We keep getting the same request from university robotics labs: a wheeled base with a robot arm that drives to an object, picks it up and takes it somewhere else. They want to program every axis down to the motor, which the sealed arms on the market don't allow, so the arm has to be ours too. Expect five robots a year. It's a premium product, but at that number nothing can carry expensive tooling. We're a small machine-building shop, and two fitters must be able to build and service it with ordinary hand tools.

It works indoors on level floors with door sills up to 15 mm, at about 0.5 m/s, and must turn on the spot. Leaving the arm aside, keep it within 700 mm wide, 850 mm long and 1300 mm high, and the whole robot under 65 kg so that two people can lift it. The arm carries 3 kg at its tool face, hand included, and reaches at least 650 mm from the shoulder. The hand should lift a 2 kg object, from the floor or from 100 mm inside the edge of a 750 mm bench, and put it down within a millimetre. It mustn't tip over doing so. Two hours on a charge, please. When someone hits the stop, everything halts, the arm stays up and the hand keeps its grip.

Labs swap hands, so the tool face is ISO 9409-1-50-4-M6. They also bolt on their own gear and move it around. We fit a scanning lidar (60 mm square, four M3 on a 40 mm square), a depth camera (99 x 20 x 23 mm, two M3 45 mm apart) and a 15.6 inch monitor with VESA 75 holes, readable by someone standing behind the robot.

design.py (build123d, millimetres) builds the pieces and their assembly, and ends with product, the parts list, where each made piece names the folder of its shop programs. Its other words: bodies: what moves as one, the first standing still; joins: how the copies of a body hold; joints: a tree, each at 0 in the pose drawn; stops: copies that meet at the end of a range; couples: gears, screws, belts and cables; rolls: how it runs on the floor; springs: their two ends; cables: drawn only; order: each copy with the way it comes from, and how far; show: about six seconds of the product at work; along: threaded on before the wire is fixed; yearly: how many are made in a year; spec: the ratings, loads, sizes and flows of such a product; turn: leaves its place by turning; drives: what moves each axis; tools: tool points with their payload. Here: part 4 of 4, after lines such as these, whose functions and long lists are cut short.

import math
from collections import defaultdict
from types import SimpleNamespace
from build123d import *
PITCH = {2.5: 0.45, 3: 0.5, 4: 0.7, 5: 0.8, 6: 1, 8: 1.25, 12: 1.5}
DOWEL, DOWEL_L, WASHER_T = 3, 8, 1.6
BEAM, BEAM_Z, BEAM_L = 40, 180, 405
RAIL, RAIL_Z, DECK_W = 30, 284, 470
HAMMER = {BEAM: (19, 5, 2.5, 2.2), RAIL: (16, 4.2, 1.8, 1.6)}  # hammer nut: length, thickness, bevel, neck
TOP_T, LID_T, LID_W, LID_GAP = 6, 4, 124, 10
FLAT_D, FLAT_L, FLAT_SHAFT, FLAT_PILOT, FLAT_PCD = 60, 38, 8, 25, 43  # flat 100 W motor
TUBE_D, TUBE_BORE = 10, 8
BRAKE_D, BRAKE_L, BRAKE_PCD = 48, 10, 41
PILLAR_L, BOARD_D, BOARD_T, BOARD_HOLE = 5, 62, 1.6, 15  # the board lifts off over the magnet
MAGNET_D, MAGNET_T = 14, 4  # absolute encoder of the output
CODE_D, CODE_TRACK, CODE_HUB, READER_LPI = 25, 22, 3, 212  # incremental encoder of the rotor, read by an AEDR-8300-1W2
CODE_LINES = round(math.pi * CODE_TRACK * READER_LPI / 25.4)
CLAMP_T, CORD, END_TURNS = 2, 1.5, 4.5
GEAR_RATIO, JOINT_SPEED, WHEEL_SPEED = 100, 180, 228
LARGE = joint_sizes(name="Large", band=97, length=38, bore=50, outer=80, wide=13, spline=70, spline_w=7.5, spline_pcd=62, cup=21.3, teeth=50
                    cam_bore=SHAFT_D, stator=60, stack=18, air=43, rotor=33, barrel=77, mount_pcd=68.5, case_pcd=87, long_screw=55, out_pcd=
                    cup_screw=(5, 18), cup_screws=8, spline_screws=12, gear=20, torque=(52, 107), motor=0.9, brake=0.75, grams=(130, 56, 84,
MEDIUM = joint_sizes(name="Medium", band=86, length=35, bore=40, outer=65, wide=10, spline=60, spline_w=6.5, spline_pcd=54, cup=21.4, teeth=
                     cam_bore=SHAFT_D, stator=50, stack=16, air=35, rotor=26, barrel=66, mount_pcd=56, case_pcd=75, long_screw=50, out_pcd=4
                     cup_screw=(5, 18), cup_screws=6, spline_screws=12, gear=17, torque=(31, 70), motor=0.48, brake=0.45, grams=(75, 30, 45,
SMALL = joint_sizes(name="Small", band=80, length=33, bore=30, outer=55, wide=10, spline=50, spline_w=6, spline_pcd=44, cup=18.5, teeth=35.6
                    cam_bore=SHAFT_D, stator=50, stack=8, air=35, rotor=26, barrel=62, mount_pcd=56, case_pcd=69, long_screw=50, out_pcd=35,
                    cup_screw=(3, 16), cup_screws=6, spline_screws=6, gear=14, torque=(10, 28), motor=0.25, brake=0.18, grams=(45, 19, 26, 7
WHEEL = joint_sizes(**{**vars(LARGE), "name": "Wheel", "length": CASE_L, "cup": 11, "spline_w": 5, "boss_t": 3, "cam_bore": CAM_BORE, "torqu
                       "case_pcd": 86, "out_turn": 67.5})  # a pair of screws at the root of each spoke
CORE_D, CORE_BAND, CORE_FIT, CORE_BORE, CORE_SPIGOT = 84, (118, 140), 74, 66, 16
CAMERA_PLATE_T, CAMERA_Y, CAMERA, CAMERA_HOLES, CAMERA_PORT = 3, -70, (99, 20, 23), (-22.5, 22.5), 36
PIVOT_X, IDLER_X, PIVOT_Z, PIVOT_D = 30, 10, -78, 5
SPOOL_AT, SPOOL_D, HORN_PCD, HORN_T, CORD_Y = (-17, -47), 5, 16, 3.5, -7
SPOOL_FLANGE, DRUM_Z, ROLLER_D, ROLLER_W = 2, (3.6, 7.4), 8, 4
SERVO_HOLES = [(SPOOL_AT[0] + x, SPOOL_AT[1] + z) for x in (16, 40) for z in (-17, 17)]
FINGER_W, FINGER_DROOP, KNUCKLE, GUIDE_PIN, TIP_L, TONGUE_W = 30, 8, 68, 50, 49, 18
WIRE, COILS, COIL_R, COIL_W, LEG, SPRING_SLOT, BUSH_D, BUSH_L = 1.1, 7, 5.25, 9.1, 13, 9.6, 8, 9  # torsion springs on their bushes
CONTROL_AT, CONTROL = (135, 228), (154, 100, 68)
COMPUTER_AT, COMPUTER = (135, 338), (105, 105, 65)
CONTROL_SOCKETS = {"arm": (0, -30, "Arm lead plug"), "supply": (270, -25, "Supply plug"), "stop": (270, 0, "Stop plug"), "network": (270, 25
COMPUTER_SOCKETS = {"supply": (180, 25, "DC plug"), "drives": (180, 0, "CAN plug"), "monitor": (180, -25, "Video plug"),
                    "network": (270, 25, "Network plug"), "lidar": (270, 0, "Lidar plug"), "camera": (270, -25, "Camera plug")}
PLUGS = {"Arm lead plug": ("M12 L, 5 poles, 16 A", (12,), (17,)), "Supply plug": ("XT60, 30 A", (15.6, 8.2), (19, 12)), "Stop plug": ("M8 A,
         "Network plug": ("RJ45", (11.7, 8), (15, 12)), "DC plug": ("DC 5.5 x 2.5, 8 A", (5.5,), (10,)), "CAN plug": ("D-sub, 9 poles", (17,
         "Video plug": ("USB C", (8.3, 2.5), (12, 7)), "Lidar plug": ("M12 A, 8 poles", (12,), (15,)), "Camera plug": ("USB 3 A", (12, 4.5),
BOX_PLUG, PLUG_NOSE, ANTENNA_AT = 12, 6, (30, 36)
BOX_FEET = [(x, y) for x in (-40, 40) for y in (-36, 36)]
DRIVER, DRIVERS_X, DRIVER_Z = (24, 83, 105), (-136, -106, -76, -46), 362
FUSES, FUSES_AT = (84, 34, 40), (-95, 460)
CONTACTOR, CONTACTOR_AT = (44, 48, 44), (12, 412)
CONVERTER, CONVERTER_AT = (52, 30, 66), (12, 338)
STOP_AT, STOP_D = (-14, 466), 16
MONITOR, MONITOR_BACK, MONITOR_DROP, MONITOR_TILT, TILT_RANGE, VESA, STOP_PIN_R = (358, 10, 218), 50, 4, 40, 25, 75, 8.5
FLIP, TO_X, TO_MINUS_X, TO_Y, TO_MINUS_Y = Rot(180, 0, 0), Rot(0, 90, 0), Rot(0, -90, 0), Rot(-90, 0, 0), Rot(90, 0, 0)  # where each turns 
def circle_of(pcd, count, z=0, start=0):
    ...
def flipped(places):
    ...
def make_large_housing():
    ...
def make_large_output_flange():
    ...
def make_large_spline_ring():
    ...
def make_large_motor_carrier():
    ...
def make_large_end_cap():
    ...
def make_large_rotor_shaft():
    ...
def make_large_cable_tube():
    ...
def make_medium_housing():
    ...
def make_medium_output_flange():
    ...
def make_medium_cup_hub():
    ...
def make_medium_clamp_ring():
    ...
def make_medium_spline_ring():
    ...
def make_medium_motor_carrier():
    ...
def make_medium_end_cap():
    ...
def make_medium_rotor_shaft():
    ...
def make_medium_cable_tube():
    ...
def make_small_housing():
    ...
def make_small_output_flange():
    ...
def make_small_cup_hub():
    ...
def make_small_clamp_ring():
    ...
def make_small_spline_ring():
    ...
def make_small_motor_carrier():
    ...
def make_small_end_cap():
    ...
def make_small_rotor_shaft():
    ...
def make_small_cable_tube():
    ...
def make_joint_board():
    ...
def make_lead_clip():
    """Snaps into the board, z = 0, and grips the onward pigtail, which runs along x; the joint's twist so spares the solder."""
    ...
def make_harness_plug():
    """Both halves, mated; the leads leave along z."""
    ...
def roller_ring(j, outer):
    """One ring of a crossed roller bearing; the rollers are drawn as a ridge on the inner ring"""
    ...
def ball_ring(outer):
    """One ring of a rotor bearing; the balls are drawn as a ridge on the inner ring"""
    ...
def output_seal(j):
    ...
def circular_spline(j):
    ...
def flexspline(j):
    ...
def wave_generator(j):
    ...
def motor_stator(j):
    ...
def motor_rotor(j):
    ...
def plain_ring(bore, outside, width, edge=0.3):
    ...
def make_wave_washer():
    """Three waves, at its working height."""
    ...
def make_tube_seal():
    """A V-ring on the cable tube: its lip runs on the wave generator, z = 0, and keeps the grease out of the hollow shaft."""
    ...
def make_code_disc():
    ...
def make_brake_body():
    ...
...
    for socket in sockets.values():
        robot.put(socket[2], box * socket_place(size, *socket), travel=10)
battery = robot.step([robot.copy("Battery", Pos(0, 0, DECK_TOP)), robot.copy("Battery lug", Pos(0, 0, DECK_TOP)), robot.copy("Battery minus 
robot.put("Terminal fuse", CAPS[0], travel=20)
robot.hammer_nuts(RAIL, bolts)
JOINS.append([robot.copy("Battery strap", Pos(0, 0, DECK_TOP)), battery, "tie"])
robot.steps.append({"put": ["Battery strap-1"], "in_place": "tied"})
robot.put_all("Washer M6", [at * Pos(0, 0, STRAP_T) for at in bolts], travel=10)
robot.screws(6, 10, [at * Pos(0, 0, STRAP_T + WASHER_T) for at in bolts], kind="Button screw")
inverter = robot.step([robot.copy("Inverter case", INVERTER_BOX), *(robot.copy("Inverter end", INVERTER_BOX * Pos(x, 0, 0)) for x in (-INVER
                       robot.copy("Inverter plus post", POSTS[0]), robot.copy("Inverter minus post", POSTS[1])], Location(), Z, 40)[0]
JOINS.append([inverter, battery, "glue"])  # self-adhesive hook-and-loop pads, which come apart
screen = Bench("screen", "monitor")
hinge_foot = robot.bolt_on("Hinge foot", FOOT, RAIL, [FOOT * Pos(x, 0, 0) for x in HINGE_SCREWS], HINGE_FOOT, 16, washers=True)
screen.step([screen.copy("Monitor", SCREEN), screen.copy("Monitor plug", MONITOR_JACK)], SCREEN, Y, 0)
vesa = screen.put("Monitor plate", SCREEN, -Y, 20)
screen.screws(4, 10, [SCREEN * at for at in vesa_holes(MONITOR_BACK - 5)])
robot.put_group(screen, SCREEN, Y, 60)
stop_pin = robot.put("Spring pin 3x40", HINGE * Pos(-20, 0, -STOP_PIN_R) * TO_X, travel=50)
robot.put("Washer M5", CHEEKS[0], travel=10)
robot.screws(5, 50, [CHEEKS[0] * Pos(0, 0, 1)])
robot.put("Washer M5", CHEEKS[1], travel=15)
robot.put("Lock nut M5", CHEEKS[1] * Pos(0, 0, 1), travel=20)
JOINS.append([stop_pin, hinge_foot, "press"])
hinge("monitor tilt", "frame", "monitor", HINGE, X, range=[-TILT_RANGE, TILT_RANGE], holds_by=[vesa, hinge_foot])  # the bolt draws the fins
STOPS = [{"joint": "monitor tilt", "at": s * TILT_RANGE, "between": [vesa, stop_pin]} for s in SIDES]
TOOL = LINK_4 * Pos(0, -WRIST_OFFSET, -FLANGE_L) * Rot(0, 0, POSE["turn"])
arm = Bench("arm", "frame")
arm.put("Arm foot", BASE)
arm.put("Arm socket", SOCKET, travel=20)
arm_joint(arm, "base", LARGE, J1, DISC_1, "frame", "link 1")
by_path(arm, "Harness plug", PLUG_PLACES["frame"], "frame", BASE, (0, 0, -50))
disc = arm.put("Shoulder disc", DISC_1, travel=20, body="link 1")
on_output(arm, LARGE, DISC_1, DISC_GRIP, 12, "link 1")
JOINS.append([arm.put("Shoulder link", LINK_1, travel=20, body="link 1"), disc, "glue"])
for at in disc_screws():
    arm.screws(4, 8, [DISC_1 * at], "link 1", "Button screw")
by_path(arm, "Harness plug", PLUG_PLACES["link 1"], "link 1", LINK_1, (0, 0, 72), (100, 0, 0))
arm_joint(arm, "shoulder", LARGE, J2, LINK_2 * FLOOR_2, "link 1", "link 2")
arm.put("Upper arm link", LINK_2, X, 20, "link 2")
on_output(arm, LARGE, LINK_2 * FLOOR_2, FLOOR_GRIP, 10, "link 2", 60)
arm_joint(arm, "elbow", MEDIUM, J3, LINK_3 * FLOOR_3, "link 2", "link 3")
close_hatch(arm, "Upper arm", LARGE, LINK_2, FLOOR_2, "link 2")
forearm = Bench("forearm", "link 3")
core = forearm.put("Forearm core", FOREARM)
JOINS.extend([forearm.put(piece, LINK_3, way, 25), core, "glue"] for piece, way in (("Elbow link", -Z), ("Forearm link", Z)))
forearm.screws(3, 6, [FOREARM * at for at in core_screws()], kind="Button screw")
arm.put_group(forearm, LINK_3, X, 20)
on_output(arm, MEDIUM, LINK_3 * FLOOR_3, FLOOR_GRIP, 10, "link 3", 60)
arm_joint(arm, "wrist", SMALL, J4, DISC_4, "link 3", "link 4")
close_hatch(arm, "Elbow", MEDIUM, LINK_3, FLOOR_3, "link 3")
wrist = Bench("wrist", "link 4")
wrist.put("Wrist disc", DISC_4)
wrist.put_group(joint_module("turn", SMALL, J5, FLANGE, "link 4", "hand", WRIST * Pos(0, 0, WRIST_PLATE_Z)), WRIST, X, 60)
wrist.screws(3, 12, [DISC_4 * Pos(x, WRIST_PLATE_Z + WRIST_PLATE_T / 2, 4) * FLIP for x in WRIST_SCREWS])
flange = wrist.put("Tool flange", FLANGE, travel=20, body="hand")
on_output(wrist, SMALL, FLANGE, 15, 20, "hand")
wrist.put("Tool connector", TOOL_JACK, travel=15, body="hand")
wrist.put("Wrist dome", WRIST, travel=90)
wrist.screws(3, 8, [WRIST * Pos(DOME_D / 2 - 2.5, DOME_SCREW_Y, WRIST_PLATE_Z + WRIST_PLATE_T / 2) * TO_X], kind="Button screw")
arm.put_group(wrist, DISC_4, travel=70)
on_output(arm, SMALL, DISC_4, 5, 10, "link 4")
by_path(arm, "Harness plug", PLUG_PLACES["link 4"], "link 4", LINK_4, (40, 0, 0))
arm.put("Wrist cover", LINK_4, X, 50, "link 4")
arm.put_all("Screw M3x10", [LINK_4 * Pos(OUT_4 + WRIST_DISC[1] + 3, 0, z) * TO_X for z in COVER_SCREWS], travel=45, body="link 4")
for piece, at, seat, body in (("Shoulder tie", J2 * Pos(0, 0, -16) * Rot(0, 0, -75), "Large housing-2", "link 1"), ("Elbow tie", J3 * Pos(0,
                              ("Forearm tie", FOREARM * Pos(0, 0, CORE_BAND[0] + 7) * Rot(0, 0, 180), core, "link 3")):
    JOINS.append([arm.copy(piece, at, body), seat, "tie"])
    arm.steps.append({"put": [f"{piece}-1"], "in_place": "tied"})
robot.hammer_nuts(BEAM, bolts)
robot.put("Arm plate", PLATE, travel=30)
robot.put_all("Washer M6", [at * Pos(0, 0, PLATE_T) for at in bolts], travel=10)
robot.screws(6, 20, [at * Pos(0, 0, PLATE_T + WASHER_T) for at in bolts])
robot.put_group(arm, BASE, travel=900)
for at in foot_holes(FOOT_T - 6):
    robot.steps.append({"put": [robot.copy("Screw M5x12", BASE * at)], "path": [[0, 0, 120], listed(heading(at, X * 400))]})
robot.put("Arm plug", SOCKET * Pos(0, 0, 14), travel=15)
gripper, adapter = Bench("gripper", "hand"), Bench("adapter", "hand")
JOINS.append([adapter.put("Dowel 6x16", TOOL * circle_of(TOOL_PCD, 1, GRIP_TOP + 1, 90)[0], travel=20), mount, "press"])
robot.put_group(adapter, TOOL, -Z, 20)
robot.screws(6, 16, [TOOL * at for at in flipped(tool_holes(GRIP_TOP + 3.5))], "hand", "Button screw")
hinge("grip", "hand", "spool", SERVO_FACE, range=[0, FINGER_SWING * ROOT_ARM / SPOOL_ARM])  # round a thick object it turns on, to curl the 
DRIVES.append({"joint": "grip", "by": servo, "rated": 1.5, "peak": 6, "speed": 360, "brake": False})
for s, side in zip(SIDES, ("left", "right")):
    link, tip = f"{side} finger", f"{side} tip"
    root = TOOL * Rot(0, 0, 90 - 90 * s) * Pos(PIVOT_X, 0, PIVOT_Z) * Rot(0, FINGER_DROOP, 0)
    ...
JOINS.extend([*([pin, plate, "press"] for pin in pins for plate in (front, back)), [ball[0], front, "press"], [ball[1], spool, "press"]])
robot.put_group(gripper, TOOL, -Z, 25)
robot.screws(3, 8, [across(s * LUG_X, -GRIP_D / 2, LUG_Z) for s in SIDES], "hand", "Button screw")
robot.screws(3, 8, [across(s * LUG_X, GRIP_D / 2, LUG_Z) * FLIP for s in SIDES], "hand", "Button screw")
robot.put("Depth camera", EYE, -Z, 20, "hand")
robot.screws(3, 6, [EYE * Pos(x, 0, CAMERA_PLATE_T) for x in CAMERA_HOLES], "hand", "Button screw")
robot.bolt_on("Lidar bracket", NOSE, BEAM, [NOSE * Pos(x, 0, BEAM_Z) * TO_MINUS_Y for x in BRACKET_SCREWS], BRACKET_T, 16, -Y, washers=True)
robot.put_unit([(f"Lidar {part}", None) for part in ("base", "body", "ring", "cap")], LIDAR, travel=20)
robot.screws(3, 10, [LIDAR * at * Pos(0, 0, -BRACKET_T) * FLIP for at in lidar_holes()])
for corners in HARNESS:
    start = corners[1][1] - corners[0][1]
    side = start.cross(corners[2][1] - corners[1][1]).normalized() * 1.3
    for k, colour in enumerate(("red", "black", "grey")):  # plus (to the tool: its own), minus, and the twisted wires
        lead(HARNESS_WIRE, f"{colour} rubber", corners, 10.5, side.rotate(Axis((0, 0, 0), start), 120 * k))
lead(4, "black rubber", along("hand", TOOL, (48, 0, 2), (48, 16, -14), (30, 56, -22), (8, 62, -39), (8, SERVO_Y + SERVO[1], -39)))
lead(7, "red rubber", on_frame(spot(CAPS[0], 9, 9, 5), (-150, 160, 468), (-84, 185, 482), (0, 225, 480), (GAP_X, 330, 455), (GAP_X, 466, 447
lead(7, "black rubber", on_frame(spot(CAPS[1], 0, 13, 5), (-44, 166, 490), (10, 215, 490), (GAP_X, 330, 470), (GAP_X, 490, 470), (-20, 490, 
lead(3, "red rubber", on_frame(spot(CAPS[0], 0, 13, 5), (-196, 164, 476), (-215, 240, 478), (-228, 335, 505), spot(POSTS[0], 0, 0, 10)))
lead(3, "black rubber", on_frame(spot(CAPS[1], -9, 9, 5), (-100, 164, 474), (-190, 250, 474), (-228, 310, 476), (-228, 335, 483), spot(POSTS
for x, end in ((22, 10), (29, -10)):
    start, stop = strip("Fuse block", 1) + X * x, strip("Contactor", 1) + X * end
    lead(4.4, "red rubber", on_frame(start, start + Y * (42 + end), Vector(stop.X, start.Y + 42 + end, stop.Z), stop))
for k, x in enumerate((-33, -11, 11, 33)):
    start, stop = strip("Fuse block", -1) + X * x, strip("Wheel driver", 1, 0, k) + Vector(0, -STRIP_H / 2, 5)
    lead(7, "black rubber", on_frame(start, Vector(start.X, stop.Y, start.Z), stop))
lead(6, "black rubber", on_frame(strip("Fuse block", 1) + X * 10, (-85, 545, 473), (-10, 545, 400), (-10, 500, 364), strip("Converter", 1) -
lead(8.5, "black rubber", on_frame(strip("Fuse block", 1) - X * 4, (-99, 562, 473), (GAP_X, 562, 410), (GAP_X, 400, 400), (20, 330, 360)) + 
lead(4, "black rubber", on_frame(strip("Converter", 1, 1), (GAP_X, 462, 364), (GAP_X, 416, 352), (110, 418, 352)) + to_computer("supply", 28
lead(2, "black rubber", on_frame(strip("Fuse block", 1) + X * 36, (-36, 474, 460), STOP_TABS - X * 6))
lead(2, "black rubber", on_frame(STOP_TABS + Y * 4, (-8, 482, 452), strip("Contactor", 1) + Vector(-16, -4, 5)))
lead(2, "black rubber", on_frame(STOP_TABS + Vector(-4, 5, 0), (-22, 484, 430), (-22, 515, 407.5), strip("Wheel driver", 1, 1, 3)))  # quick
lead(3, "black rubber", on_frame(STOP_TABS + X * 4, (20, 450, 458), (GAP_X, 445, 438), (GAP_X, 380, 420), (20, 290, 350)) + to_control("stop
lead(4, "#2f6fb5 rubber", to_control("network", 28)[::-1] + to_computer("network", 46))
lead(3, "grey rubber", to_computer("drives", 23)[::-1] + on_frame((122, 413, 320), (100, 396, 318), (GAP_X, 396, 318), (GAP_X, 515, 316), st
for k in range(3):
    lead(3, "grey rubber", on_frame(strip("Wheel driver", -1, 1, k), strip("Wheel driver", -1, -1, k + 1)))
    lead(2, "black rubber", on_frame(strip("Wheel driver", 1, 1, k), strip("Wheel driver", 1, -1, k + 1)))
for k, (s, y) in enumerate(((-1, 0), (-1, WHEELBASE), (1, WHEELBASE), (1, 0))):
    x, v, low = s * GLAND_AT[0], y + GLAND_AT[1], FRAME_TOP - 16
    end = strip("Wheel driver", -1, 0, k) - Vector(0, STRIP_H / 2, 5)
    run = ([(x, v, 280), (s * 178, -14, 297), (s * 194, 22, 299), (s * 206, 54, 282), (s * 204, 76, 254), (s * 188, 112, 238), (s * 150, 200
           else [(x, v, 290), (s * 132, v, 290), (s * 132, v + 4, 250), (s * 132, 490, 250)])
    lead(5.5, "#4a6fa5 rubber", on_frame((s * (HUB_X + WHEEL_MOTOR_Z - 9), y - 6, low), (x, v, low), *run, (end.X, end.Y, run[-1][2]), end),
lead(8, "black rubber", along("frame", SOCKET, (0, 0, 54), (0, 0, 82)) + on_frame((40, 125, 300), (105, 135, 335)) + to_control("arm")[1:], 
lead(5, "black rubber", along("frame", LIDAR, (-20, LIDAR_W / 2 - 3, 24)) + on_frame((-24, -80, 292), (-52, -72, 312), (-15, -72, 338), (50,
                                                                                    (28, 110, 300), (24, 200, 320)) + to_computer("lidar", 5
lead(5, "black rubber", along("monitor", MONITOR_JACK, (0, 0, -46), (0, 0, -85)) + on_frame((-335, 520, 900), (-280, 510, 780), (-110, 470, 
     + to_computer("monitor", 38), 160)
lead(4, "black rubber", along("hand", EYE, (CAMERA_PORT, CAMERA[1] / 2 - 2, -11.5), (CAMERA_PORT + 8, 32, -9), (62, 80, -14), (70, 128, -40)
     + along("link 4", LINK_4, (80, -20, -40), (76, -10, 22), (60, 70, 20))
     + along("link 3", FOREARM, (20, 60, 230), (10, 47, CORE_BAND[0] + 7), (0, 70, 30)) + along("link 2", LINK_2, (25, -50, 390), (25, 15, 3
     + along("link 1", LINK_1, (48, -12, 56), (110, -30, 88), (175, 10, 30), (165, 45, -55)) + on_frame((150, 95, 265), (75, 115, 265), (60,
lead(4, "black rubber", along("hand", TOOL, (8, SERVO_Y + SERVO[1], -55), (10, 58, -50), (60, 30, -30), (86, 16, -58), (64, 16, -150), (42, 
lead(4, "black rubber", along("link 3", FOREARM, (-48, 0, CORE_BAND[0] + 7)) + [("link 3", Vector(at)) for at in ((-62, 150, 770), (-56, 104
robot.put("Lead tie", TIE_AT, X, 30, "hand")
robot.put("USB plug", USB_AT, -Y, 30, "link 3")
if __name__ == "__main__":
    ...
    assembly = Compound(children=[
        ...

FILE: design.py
        *copies("Wheel circular spline", circular_spline(WHEEL)),  # Wheel circular spline
        *copies("Wheel spline ring", make_wheel_spline_ring()),  # Wheel spline ring
        *copies("Wheel wave generator", wave_generator(WHEEL)),  # Wheel wave generator
        *copies("Drive bracket", make_drive_bracket()),  # Drive bracket
        *copies("Drive top plate", make_drive_top_plate()),  # Drive top plate
        *copies("Grommet", make_grommet()),  # Grommet
        *copies("Lid pillar", standoff(4, 7, LID_GAP, 5)),  # Lid pillar
        *copies("Drive lid", make_drive_lid()),  # Drive lid
        *copies("Lead fitting", make_lead_fitting()),  # Lead fitting
        *copies("Wheel disc", make_wheel_disc()),  # Wheel disc
        *copies("Tyre", make_tyre()),  # Tyre
        *copies("Tyre sleeve", make_tyre_sleeve()),  # Tyre sleeve
        *copies("Rim ring", make_rim_ring()),  # Rim ring
        *copies("Lock nut M5", hex_nut(5, 8, 6.2)),  # Lock nut M5
        *copies("Driver rack", make_driver_rack()),  # Driver rack
        *copies("Wheel driver", rack_unit(DRIVER)),  # Wheel driver
        *copies("Fuse block", make_fuse_block()),  # Fuse block
        *copies("Contactor", rack_unit(CONTACTOR)),  # Contactor
        *copies("Converter", rack_unit(CONVERTER)),  # Converter
        *copies("Stop button body", make_stop_button_body()),  # Stop button body
        *copies("Stop button head", make_stop_button_head()),  # Stop button head
        *copies("Stop button nut", hex_nut(STOP_D, 19, 4)),  # Stop button nut
        *copies("Deck tray", make_deck_tray()),  # Deck tray
        *copies("Arm control box", deck_box(CONTROL, CONTROL_SOCKETS)),  # Arm control box
        *copies("Computer", deck_box(COMPUTER, COMPUTER_SOCKETS)),  # Computer
        *copies("Antenna", dowel(9, 30)),  # Antenna
        *copies("Arm lead plug", box_plug("Arm lead plug")),  # Arm lead plug
        *copies("Supply plug", box_plug("Supply plug")),  # Supply plug
        *copies("Stop plug", box_plug("Stop plug")),  # Stop plug
        *copies("Network plug", box_plug("Network plug")),  # Network plug
        *copies("DC plug", box_plug("DC plug")),  # DC plug
        *copies("CAN plug", box_plug("CAN plug")),  # CAN plug
        *copies("Video plug", box_plug("Video plug")),  # Video plug
        *copies("Lidar plug", box_plug("Lidar plug")),  # Lidar plug
        *copies("Camera plug", box_plug("Camera plug")),  # Camera plug
        *copies("Battery", make_battery()),  # Battery
        *copies("Battery lug", make_battery_lug()),  # Battery lug
        *copies("Battery minus cap", round_cap(26, 14)),  # Battery minus cap
        *copies("Terminal fuse", make_terminal_fuse()),  # Terminal fuse
        *copies("Battery strap", make_battery_strap()),  # Battery strap
        *copies("Washer M6", plain_ring(6.4, 12, WASHER_T, 0.1)),  # Washer M6
        *copies("Inverter case", make_inverter_case()),  # Inverter case
        *copies("Inverter end", make_inverter_end()),  # Inverter end
        *copies("Inverter plus post", round_cap(15, 10)),  # Inverter plus post
        *copies("Inverter minus post", round_cap(15, 10)),  # Inverter minus post
        *copies("Hinge foot", make_hinge_foot()),  # Hinge foot
        *copies("Monitor", make_monitor()),  # Monitor
        *copies("Monitor plug", flat_plug((18, 10, 38), (10, 4, 7))),  # Monitor plug
        *copies("Monitor plate", make_monitor_plate()),  # Monitor plate
        *copies("Washer M5", plain_ring(5.3, 10, 1, 0.1)),  # Washer M5
        *copies("Arm foot", make_arm_foot()),  # Arm foot
        *copies("Large housing", make_large_housing()),  # Large housing
        *copies("Band screw", set_screw(4, 4)),  # Band screw
        *copies("Large output flange", make_large_output_flange()),  # Large output flange
        *copies("Large cable tube", make_large_cable_tube()),  # Large cable tube
        *copies("Large flexspline", flexspline(LARGE)),  # Large flexspline
        *copies("Tube seal", make_tube_seal()),  # Tube seal
        *copies("Large rotor shaft", make_large_rotor_shaft()),  # Large rotor shaft
        *copies("Large motor rotor", motor_rotor(LARGE)),  # Large motor rotor
        *copies("Large motor carrier", make_large_motor_carrier()),  # Large motor carrier
        *copies("Rotor bearing outer ring", ball_ring(True)),  # Rotor bearing outer ring
        *copies("Rotor bearing inner ring", ball_ring(False)),  # Rotor bearing inner ring
        *copies("Large motor stator", motor_stator(LARGE)),  # Large motor stator
        *copies("Wave washer", make_wave_washer()),  # Wave washer
        *copies("Large end cap", make_large_end_cap()),  # Large end cap
        *copies("Large circular spline", circular_spline(LARGE)),  # Large circular spline
        *copies("Large wave generator", wave_generator(LARGE)),  # Large wave generator
        *copies("Large spline ring", make_large_spline_ring()),  # Large spline ring
        *copies("Large brake body", make_brake_body()),  # Large brake body
        *copies("Large brake disc", make_brake_disc()),  # Large brake disc
        *copies("Code disc", make_code_disc()),  # Code disc
        *copies("Encoder magnet", plain_ring(TUBE_D, MAGNET_D, MAGNET_T)),  # Encoder magnet
        *copies("Board pillar", standoff(3, 5.5, PILLAR_L, 6)),  # Board pillar
        *copies("Joint board", make_joint_board()),  # Joint board
        *copies("Lead clip", make_lead_clip()),  # Lead clip
        *copies("Harness plug", make_harness_plug()),  # Harness plug
        *copies("Arm socket", make_arm_socket()),  # Arm socket
        *copies("Shoulder disc", make_shoulder_disc()),  # Shoulder disc
        *copies("Shoulder link", make_shoulder_link()),  # Shoulder link
        *copies("Upper arm link", make_upper_arm_link()),  # Upper arm link
        *copies("Upper arm cover", make_upper_arm_cover()),  # Upper arm cover
        *copies("Shell screw", make_tapping_screw()),  # Shell screw
        *copies("Medium housing", make_medium_housing()),  # Medium housing
        *copies("Medium bearing outer ring", roller_ring(MEDIUM, True)),  # Medium bearing outer ring
        *copies("Medium bearing inner ring", roller_ring(MEDIUM, False)),  # Medium bearing inner ring
        *copies("Medium output flange", make_medium_output_flange()),  # Medium output flange
        *copies("Medium seal", output_seal(MEDIUM)),  # Medium seal
        *copies("Medium cable tube", make_medium_cable_tube()),  # Medium cable tube
        *copies("Medium cup hub", make_medium_cup_hub()),  # Medium cup hub
        *copies("Medium flexspline", flexspline(MEDIUM)),  # Medium flexspline
        *copies("Medium clamp ring", make_medium_clamp_ring()),  # Medium clamp ring
        *copies("Medium rotor shaft", make_medium_rotor_shaft()),  # Medium rotor shaft
        *copies("Medium motor rotor", motor_rotor(MEDIUM)),  # Medium motor rotor
        *copies("Medium motor carrier", make_medium_motor_carrier()),  # Medium motor carrier
        *copies("Medium motor stator", motor_stator(MEDIUM)),  # Medium motor stator
        *copies("Medium end cap", make_medium_end_cap()),  # Medium end cap
        *copies("Medium circular spline", circular_spline(MEDIUM)),  # Medium circular spline
        *copies("Medium wave generator", wave_generator(MEDIUM)),  # Medium wave generator
        *copies("Medium spline ring", make_medium_spline_ring()),  # Medium spline ring
        *copies("Medium brake body", make_brake_body()),  # Medium brake body
        *copies("Medium brake disc", make_brake_disc()),  # Medium brake disc
        *copies("Forearm core", make_forearm_core()),  # Forearm core
        *copies("Elbow link", make_elbow_link()),  # Elbow link
        *copies("Elbow cover", make_elbow_cover()),  # Elbow cover
        *copies("Forearm link", make_forearm_link()),  # Forearm link
        *copies("Small housing", make_small_housing()),  # Small housing
        *copies("Small bearing outer ring", roller_ring(SMALL, True)),  # Small bearing outer ring
        *copies("Small bearing inner ring", roller_ring(SMALL, False)),  # Small bearing inner ring
        *copies("Small output flange", make_small_output_flange()),  # Small output flange
        *copies("Small seal", output_seal(SMALL)),  # Small seal
        *copies("Small cable tube", make_small_cable_tube()),  # Small cable tube
        *copies("Small cup hub", make_small_cup_hub()),  # Small cup hub
        *copies("Small flexspline", flexspline(SMALL)),  # Small flexspline
        *copies("Small clamp ring", make_small_clamp_ring()),  # Small clamp ring
        *copies("Small rotor shaft", make_small_rotor_shaft()),  # Small rotor shaft
        *copies("Small motor rotor", motor_rotor(SMALL)),  # Small motor rotor
        *copies("Small motor carrier", make_small_motor_carrier()),  # Small motor carrier
        *copies("Small motor stator", motor_stator(SMALL)),  # Small motor stator
        *copies("Small end cap", make_small_end_cap()),  # Small end cap
        *copies("Small circular spline", circular_spline(SMALL)),  # Small circular spline
        *copies("Small wave generator", wave_generator(SMALL)),  # Small wave generator
        *copies("Small spline ring", make_small_spline_ring()),  # Small spline ring
        *copies("Small brake body", make_brake_body()),  # Small brake body
        *copies("Small brake disc", make_brake_disc()),  # Small brake disc
        *copies("Wrist disc", make_wrist_disc()),  # Wrist disc
        *copies("Wrist plate", make_wrist_plate()),  # Wrist plate
        *copies("Wrist dome", make_wrist_dome()),  # Wrist dome
        *copies("Wrist cover", make_wrist_cover()),  # Wrist cover
        *copies("Tool flange", make_tool_flange()),  # Tool flange
        *copies("Tool connector", make_tool_connector()),  # Tool connector
        *copies("Shoulder tie", cable_tie(LARGE.band)),  # Shoulder tie
        *copies("Elbow tie", cable_tie(MEDIUM.band)),  # Elbow tie
        *copies("Forearm tie", cable_tie(CORE_D)),  # Forearm tie
        *copies("Arm plate", make_arm_plate()),  # Arm plate
        *copies("Arm plug", make_arm_plug()),  # Arm plug
        *copies("Gripper mount", make_gripper_mount()),  # Gripper mount
        *copies("Camera plate", make_camera_plate()),  # Camera plate
        *copies("Gripper frame", make_gripper_frame()),  # Gripper frame
        *copies("Servo case", make_servo_case()),  # Servo case
        *copies("Servo horn", make_servo_horn()),  # Servo horn
        *copies("Cord spool", make_cord_spool()),  # Cord spool
        *copies("Cord roller", plain_ring(PIVOT_D + 0.03, ROLLER_D, ROLLER_W, 0.2)),  # Cord roller
        *copies("Gripper back plate", make_gripper_back_plate()),  # Gripper back plate
        *copies("Finger root", make_finger_root()),  # Finger root
        *copies("Root spring", torsion_spring(90 + FINGER_DROOP)),  # Root spring
        *copies("Spring bush", plain_ring(5.3, BUSH_D, BUSH_L, 0.1)),  # Spring bush
        *copies("Knuckle spring", torsion_spring(180)),  # Knuckle spring
        *copies("Finger tip", make_finger_tip()),  # Finger tip
        *copies("Finger pad", make_finger_pad()),  # Finger pad
        *copies("Gripper front plate", make_gripper_front_plate()),  # Gripper front plate
        *copies("Spool bearing outer ring", plain_ring(8, 13, 4)),  # Spool bearing outer ring
        *copies("Spool bearing inner ring", plain_ring(5, 7.6, 4, 0.2)),  # Spool bearing inner ring
        *copies("Depth camera", make_depth_camera()),  # Depth camera
        *copies("Lidar bracket", make_lidar_bracket()),  # Lidar bracket
        *copies("Lidar base", make_lidar_base()),  # Lidar base
        *copies("Lidar body", make_lidar_body()),  # Lidar body
        *copies("Lidar ring", lidar_crown(74, 7, 54)),  # Lidar ring
        *copies("Lidar cap", make_lidar_cap()),  # Lidar cap
        *copies("Lead tie", make_lead_tie()),  # Lead tie
        *copies("USB plug", flat_plug((16, 8, 24), (12, 4.5, 12))),  # USB plug
        *copies("Button screw M2.5x5", button_screw(2.5, 5)),  # Button screw M2.5x5
        *copies("Button screw M2.5x8", button_screw(2.5, 8)),  # Button screw M2.5x8
        *copies("Button screw M3x6", button_screw(3, 6)),  # Button screw M3x6
        *copies("Button screw M3x8", button_screw(3, 8)),  # Button screw M3x8
        *copies("Button screw M4x8", button_screw(4, 8)),  # Button screw M4x8
        *copies("Button screw M4x10", button_screw(4, 10)),  # Button screw M4x10
        *copies("Button screw M6x10", button_screw(6, 10)),  # Button screw M6x10
        *copies("Button screw M6x12", button_screw(6, 12)),  # Button screw M6x12
        *copies("Button screw M6x16", button_screw(6, 16)),  # Button screw M6x16
        *copies("Dowel 3x8", dowel(3, 8)),  # Dowel 3x8
        *copies("Dowel 3x16", dowel(3, 16)),  # Dowel 3x16
        *copies("Dowel 3x24", dowel(3, 24)),  # Dowel 3x24
        *copies("Spring pin 3x40", spring_pin(3, 40)),  # Spring pin 3x40
        *copies("Dowel 5x30", dowel(5, 30)),  # Dowel 5x30
        *copies("Dowel 5x32", dowel(5, 32)),  # Dowel 5x32
        *copies("Dowel 6x16", dowel(6, 16)),  # Dowel 6x16
        *copies("Screw M3x5", cap_screw(3, 5)),  # Screw M3x5
        *copies("Screw M3x8", cap_screw(3, 8)),  # Screw M3x8
        *copies("Screw M3x10", cap_screw(3, 10)),  # Screw M3x10
        *copies("Screw M3x12", cap_screw(3, 12)),  # Screw M3x12
        *copies("Screw M3x16", cap_screw(3, 16)),  # Screw M3x16
        *copies("Screw M3x20", cap_screw(3, 20)),  # Screw M3x20
        *copies("Screw M3x50", cap_screw(3, 50)),  # Screw M3x50
        *copies("Screw M3x55", cap_screw(3, 55)),  # Screw M3x55
        *copies("Screw M4x8", cap_screw(4, 8)),  # Screw M4x8
        *copies("Screw M4x10", cap_screw(4, 10)),  # Screw M4x10
        *copies("Screw M4x12", cap_screw(4, 12)),  # Screw M4x12
        *copies("Screw M5x8", cap_screw(5, 8)),  # Screw M5x8
        *copies("Screw M5x12", cap_screw(5, 12)),  # Screw M5x12
        *copies("Screw M5x18", cap_screw(5, 18)),  # Screw M5x18
        *copies("Screw M5x20", cap_screw(5, 20)),  # Screw M5x20
        *copies("Screw M5x40", cap_screw(5, 40)),  # Screw M5x40
        *copies("Screw M5x50", cap_screw(5, 50)),  # Screw M5x50
        *copies("Screw M6x10", cap_screw(6, 10)),  # Screw M6x10
        *copies("Screw M6x12", cap_screw(6, 12)),  # Screw M6x12
        *copies("Screw M6x20", cap_screw(6, 20)),  # Screw M6x20
        *copies("Screw M6x35", cap_screw(6, 35)),  # Screw M6x35
    ])

ALUMINIUM, STRONG, SHEET, PROFILE, STEEL = "aluminium 6061-T6", "aluminium 7075-T6", "aluminium 5052-H32", "aluminium 6063-T6", "steel C45"
SILVER, BLACK, RED, BLUE, WHITE, CREAM = "aluminium", "black anodised", "#b3161c anodised", "#17498f anodised", "#f2f2f5 paint", "#e9dfc4 plastic"


def made(material, finish, *names):
    return {name: {"folder": name.lower().replace(" ", "_"), "material": material, "finish": finish} for name in names}


def sold(what, material, finish, grams, *threads, **more):
    return {"bought": what, "material": material, "finish": finish, "grams": grams, **({"threads": [*threads]} if threads else {}), **more}


def thread(d, at, depth, male=False, pitch=None):
    """A thread that runs from a place toward its -z."""
    return {"male": male, "d": d, "pitch": pitch or PITCH[d], "from": listed(at.position), "to": listed(spot(at, 0, 0, -depth))}


def is_screwed(plug):
    return PLUGS[plug][0].startswith("M")


def box_threads(size, sockets):
    return [*(thread(4, Pos(x, y) * FLIP, 7) for x, y in BOX_FEET), *(thread(PLUGS[socket[2]][1][0], socket_place(size, *socket), PLUG_NOSE + 1, pitch=1) for socket in sockets.values() if is_screwed(socket[2]))]


def joint_pieces(j):
    gear, motor = f"strain wave reducer, high-torque cup set size {j.gear}, {GEAR_RATIO}:1, {j.torque[0]} N m rated, hollow, bore 14 H7", f"frameless motor {j.stator} x {j.stack}, 24 V, {j.motor} N m"
    bearing = f"crossed roller bearing {j.bore} x {j.outer} x {j.wide}"
    brake = f"spring-applied friction brake {BRAKE_D} x {BRAKE_L}, 24 V, {j.brake} N m, bore 14 H7"  # it slips before the gear reaches its peak torque
    return {**made(ALUMINIUM, SILVER, *(f"{j.name} {part}" for part in ("housing", "motor carrier", "end cap", "cable tube"))),
            **made(STRONG, SILVER, f"{j.name} output flange", f"{j.name} cup hub", f"{j.name} spline ring"), **made("alloy steel 42CrMo4", "blackened steel", f"{j.name} rotor shaft"), **made(STEEL, "blackened steel", f"{j.name} clamp ring"),
            **{f"{j.name} {part}": sold(what, "steel", finish, grams) for (part, what, finish), grams in zip(
                (("circular spline", gear, "steel"), ("flexspline", gear, "steel"), ("wave generator", gear, "steel"), ("motor stator", motor, "copper"), ("motor rotor", motor, "blackened steel"),
                 ("bearing outer ring", bearing, "steel"), ("bearing inner ring", bearing, "steel")), j.grams)},
            f"{j.name} brake body": sold(brake, "steel", "blackened steel", 80, *(thread(3, at, 7) for at in flipped(circle_of(BRAKE_PCD, 3, 0, 60)))), f"{j.name} brake disc": sold(brake, "steel", "steel", 14),
            f"{j.name} seal": {"bought": f"ORING {j.hub - 2:g}x{CORD}"}}


WHEEL_GEAR, WHEEL_MOTOR = f"strain wave reducer, short cup set size 20, {GEAR_RATIO}:1, 28 N m rated, 57 N m peak, bore 20 H7", "flat brushless motor 60, 24 V, 100 W, 0.26 N m, with Hall sensors and encoder"
SERVO_UNIT, STOP_UNIT = "multi-turn bus servo 40 x 61 x 41, 24 V, 6 N m", "latching mushroom stop switch, hole 16, head 30, two break contacts, 24 V 3 A"
BATTERY_UNIT, INVERTER_UNIT, LIDAR_UNIT = "lithium iron phosphate battery 24 V 40 Ah, 80 A, with protection and thermistor", "inverter 24 V 150 W", "scanning lidar 270 degrees, 30 m, 12 V 8 W"
COMPUTER_UNIT = "embedded computer 12 V 40 W, with CAN, USB, Ethernet and WLAN"
MONITOR_UNIT, ROTOR_BEARING = "monitor 15.6 inch, 8 W, VESA 75, with its lead", "sealed ball bearing 6802-2RS, 15 x 24 x 5"

PIECES = {
    **joint_pieces(LARGE), **joint_pieces(MEDIUM), **joint_pieces(SMALL),
    **made("FR4", "green plastic", "Joint board"),
    **made(ALUMINIUM, SILVER, "Arm foot", "Shoulder disc", "Forearm core", "Tool flange", "Arm plate", "Motor plate", "Camera plate", "Rim ring", "Wheel disc", "Tyre sleeve"),
    **made("aluminium A356", WHITE, "Shoulder link", "Upper arm link", "Elbow link", "Forearm link"),
    **made("PA12", WHITE, "Wrist dome", "Wrist cover", "Upper arm cover", "Elbow cover"),
    **made("PA12", CREAM, "Gripper frame", "Finger root", "Finger tip", "Lidar bracket", "Hinge foot", "Monitor plate"),
    **made(ALUMINIUM, BLUE, "Gripper mount", "Gripper front plate", "Gripper back plate"),
    **made(PROFILE, BLACK, "Cross member", "Spine", "Cable duct"),
    **made(PROFILE, SILVER, "Deck post", "Deck beam", "Deck rail", "Mast", "Top bar"),
    **made("structural steel S355", "#b3161c paint", "Drive bracket"), **made(ALUMINIUM, RED, "Drive top plate", "Gear housing"), **made(ALUMINIUM, BLACK, "Drive lid", "Tie plate"),
    **made(SHEET, SILVER, "Deck tray"), **made(SHEET, "grey paint", "Driver rack"),
    **made(STRONG, SILVER, "Wheel hub", "Wheel spline ring", "Wrist disc", "Wrist plate"), **made(STEEL, "blackened steel", "Cam adapter"), **made("alloy steel 42CrMo4", "blackened steel", "Cord spool"),
    **made("rubber", "#2e2f33 rubber", "Tyre"), **made("rubber", "black rubber", "Finger pad"),
    "Rotor bearing outer ring": sold(ROTOR_BEARING, "steel", "steel", 4.4), "Rotor bearing inner ring": sold(ROTOR_BEARING, "steel", "steel", 2.6),
    "Spool bearing outer ring": {"bought": "BEARING 695"}, "Spool bearing inner ring": {"bought": "BEARING 695"},
    "Harness plug": sold("XT30 plug pair, 15 A, 30 A peak, with a three-pole signal pair, 3 A", "PA6 and brass", "yellow plastic", 4),
    "Lead clip": sold("snap-in lead clip for a 3.2 mm hole, bundle 4.8", "PA66", "white plastic", 0.2),
    "Code disc": sold(f"reflective code disc {CODE_D}, {CODE_LINES} lines ({READER_LPI} to the inch on the {CODE_TRACK} mm track), on a hub with bore 14", "aluminium", SILVER, 1),
    "Encoder magnet": sold("ring magnet 14 x 10 x 4, N42SH, magnetised across", "neodymium", "nickel", 2.3),
    "Wave washer": sold("wave spring washer for bearing 6802, 23.6 x 20 x 0.25, 30 N", "spring steel", "steel", 0.24, flexible=True),
    "Tube seal": sold("V-ring V-10A, NBR", "rubber NBR", "black rubber", 0.4),
    "Wheel circular spline": sold(WHEEL_GEAR, "steel", "steel", 68), "Wheel flexspline": sold(WHEEL_GEAR, "steel", "steel", 26), "Wheel wave generator": sold(WHEEL_GEAR, "steel", "steel", 46),
    "Wheel motor stator": sold(WHEEL_MOTOR, "aluminium and copper", SILVER, 240, *(thread(4, at, 6) for at in circle_of(FLAT_PCD, 3))), "Wheel motor rotor": sold(WHEEL_MOTOR, "steel", "steel", 130),
    "Lead fitting": sold("cable gland M8 with bend guard, for 6 mm", "PA6", "black plastic", 5, thread(8, Location(), LID_T, True)),
    "Servo case": sold(SERVO_UNIT, "plastic", "black plastic", 122, *(thread(2.5, Pos(x - SPOOL_AT[0], z - SPOOL_AT[1]), 6) for x, z in SERVO_HOLES)),
    "Servo horn": sold(SERVO_UNIT, "aluminium", "blackened steel", 4, *(thread(2.5, at, HORN_T - 0.1) for at in circle_of(HORN_PCD, 4, HORN_T))),
    # Fitted at 98 and 180 degrees, the springs press with 59 and 78 N mm; the finger's weight asks 27
    **{f"{where} spring": sold(f"torsion spring, wire 1.1, 11.6 outside, 7 coils, 1.1 N mm a degree, legs at {free} degrees when free", "spring steel", "steel", 1.9, flexible=True)
       for where, free in (("Root", 45), ("Knuckle", 110))},
    "Spring bush": sold("nylon spacer 8 x 5.3 x 9", "PA6", "white plastic", 0.3), "Cord roller": sold("sintered bronze bush 5 x 8 x 4", "sintered bronze", "bronze", 0.9),
    "Depth camera": sold("depth camera 99 x 20 x 23, USB 5 V 2 W", "aluminium", SILVER, 72, *(thread(3, Pos(x, 0), 4) for x in CAMERA_HOLES)),

    "Lidar base": sold(LIDAR_UNIT, "aluminium", SILVER, 90, *(thread(3, at, 6) for at in flipped(lidar_holes()))), "Lidar body": sold(LIDAR_UNIT, "PC", "black plastic", 90),
    "Lidar ring": sold(LIDAR_UNIT, "PC", "#e8651a plastic", 12), "Lidar cap": sold(LIDAR_UNIT, "PC", "black plastic", 18),
    "Monitor": sold(MONITOR_UNIT, "aluminium", "black plastic", 800, *(thread(4, at, 6) for at in vesa_holes(MONITOR_BACK))), "Monitor plug": sold(MONITOR_UNIT, "PVC", "black plastic", 10),
    "Battery": sold(BATTERY_UNIT, "ABS", "#1470d6 plastic", 9000, thread(8, TERMINAL_PLACES[0], 12)), "Battery minus cap": sold(BATTERY_UNIT, "PVC", "black plastic", 6),
    "Battery lug": sold(BATTERY_UNIT, "ABS", "black plastic", 5),
    "Terminal fuse": sold("terminal fuse M8, 32 V, 80 A and 10 A, under a red cap", "copper and PVC", "red plastic", 25, thread(8, Location(), 10, True)),
    "Battery strap": sold("battery harness of polyester webbing 22, with eyelets", "fabric", "black fabric", 40, flexible=True),  # a buckle draws it tight
    "Inverter case": sold(INVERTER_UNIT, "aluminium", SILVER, 420), "Inverter end": sold(INVERTER_UNIT, "ABS", "black plastic", 10),
    "Inverter plus post": sold(INVERTER_UNIT, "ABS", "red plastic", 5), "Inverter minus post": sold(INVERTER_UNIT, "ABS", "black plastic", 5),
    "Arm control box": sold("arm control box 24 V 16 A, 21 A peak, RS-485, with safety relay (one contact delayed by 1 s), release contact for the wheels, brake chopper and a fused 3 A tool output", "aluminium", SILVER, 1200, *box_threads(CONTROL, CONTROL_SOCKETS)),
    "Computer": sold(COMPUTER_UNIT, "aluminium", "dark grey paint", 900, *box_threads(COMPUTER, COMPUTER_SOCKETS)), "Antenna": sold(COMPUTER_UNIT, "TPE", "black plastic", 4),
    **{name: sold(f"plug {standard}, moulded on its lead", "brass and PA6", "black plastic", 6, *([thread(nose[0], Location(), PLUG_NOSE, True, 1)] if is_screwed(name) else []))
       for name, (standard, nose, _) in PLUGS.items()},
    "Grommet": sold("push-in rubber grommet for a 12 mm hole, bore 8, 9 mm panel", "rubber", "black rubber", 1),
    **{piece: sold(what, "plastic", finish, grams, *(thread(4, Pos(u, v) * FLIP, 7) for u, v in unit_holes(size))) for piece, size, what, finish, grams in (
        ("Wheel driver", DRIVER, "positioning controller 24 V, 5 A, 10 A peak, CAN, with quick-stop input and lockable limits", "grey paint", 206), ("Fuse block", FUSES, "fuse block 32 V 80 A, with isolator, negative bus, fuses 30, 15, 10 and 5 A, and a second section with four of 10 A", "black plastic", 130),
        ("Contactor", CONTACTOR, "contactor 80 A, coil 24 V 3 W", "grey plastic", 180), ("Converter", CONVERTER, "converter 24 V to 12 V 100 W", SILVER, 160))},
    "Stop button body": sold(STOP_UNIT, "PA6", "black plastic", 10, thread(STOP_D, Location(), 10, True, 1)), "Stop button head": sold(STOP_UNIT, "PA6", "red plastic", 6),
    "Stop button nut": sold("fixing nut M16 x 1", "PA6", "grey plastic", 1.5, thread(STOP_D, FLIP, 4, pitch=1)),
    "Arm socket": sold("panel socket M12 L, 5 poles, 63 V, 16 A", "brass", "nickel", 16, thread(12, Location(), 7, True), thread(12, Pos(0, 0, 14), 9, pitch=1)),
    "Arm plug": sold("cable plug M12 L, 5 poles, 63 V, 16 A", "brass and PA6", "black plastic", 28, thread(12, Location(), 8, True, 1)),
    "Tool connector": sold("panel socket M8 with angled plug, 4 poles, 30 V, 3 A", "brass and PA6", "#e9e6dc plastic", 9, thread(8, Location(), 7, True)),
    **{piece: sold("cable tie 4.8 x 370, nylon, 220 N", "PA66", "black plastic", 2.5, flexible=True) for piece in ("Shoulder tie", "Elbow tie", "Forearm tie")},
    "USB plug": sold("USB A plug, moulded on its lead", "PVC", "black plastic", 8), "Lead tie": sold("hook-and-loop lead tie 11 x 90", "fabric", "black fabric", 1),
    "Corner bracket": sold("corner bracket 28 x 28 x 20, slot 8", "die-cast aluminium", "black paint", 14),
    **{f"Hammer nut {size}": sold(f"hammer nut for profile {size}, slot 8, M6, steel", "mild steel", "zinc steel", grams, thread(6, Pos(0, 0, HAMMER[size][3]), HAMMER[size][1] + HAMMER[size][3]))
       for size, grams in ((BEAM, 4.6), (RAIL, 3.2))},
    "Board pillar": sold("brass board pillar M3, 5 high, stud 6", "brass", "brass", 1.2, thread(3, Location(), 6, True), thread(3, Pos(0, 0, PILLAR_L), 4)),
    "Lid pillar": sold("steel pillar M4, 10 high, stud 5", "steel", "zinc steel", 3, thread(4, Location(), 5, True), thread(4, Pos(0, 0, LID_GAP), 8)),
    "Spring pin 3x40": sold("slotted spring pin ISO 8752 3 x 40, heavy duty", "spring steel", "steel", 1.3),
    "Shell screw": {"bought": "TAPPING 2.9x13"}, "Set screw": {"bought": "ISO4026 M3x6"}, "Band screw": {"bought": "ISO4026 M4x4"}, "Lock nut M5": {"bought": "ISO7040 M5"}, "Washer M5": {"bought": "ISO7089 M5"}, "Washer M6": {"bought": "ISO7089 M6"},
    # Screws in metal threads go in with medium thread locker; those of the gears and joints are class 12.9
    **{name: {"bought": f"{standard} {name.split()[-1]}"} for name in PLACES for kind, standard in (("Screw", "ISO4762"), ("Button screw", "ISO7380"), ("Dowel", "ISO2338")) if name.startswith(kind)},
}

product = {
    "name": "Four-wheel mobile manipulator with five-axis arm",
    "yearly": 5,
    "pieces": PIECES,
    "bodies": dict(BODIES),
    "joins": JOINS,
    "joints": JOINTS,  # the arm's ranges are its own; the controller keeps it off the battery, the mast and the chassis
    "stops": STOPS,
    "couples": COUPLES,
    "springs": SPRINGS,
    "drives": DRIVES,
    # Gripper and camera, 0.6 kg, count toward the payload. With the rest in the fingers at full reach the shoulder holds 56 N m: over the 52 that its gear is rated for
    # at 2000 rpm, and within the 64 that the gear bears on average and the 63 that the motor gives through it.
    "tools": [{"on": flange, "at": listed(TOOL.position), "payload_kg": 3}],
    "rolls": {"along": [0, -1, 0], "wheels": WHEELS},
    "cables": CABLES,
    "order": robot.steps,
    "show": [{"move": {"roll": 400}, "seconds": 1.3},
             {"move": {"base": 35, "shoulder": 85, "elbow": 15, "wrist": -100}, "seconds": 1.7},
             {"move": {"turn": 90}, "seconds": 0.6},
             {"move": {"grip": 90}, "seconds": 0.7},
             {"move": {"base": -40, "shoulder": 40, "elbow": -10, "wrist": -30, "turn": 0}, "seconds": 1.7}],
    "spec": {"grams": 50000, "volts": 24, "mates": [[vesa, "VESA 75"], [flange, "PCD 50"]]},
}
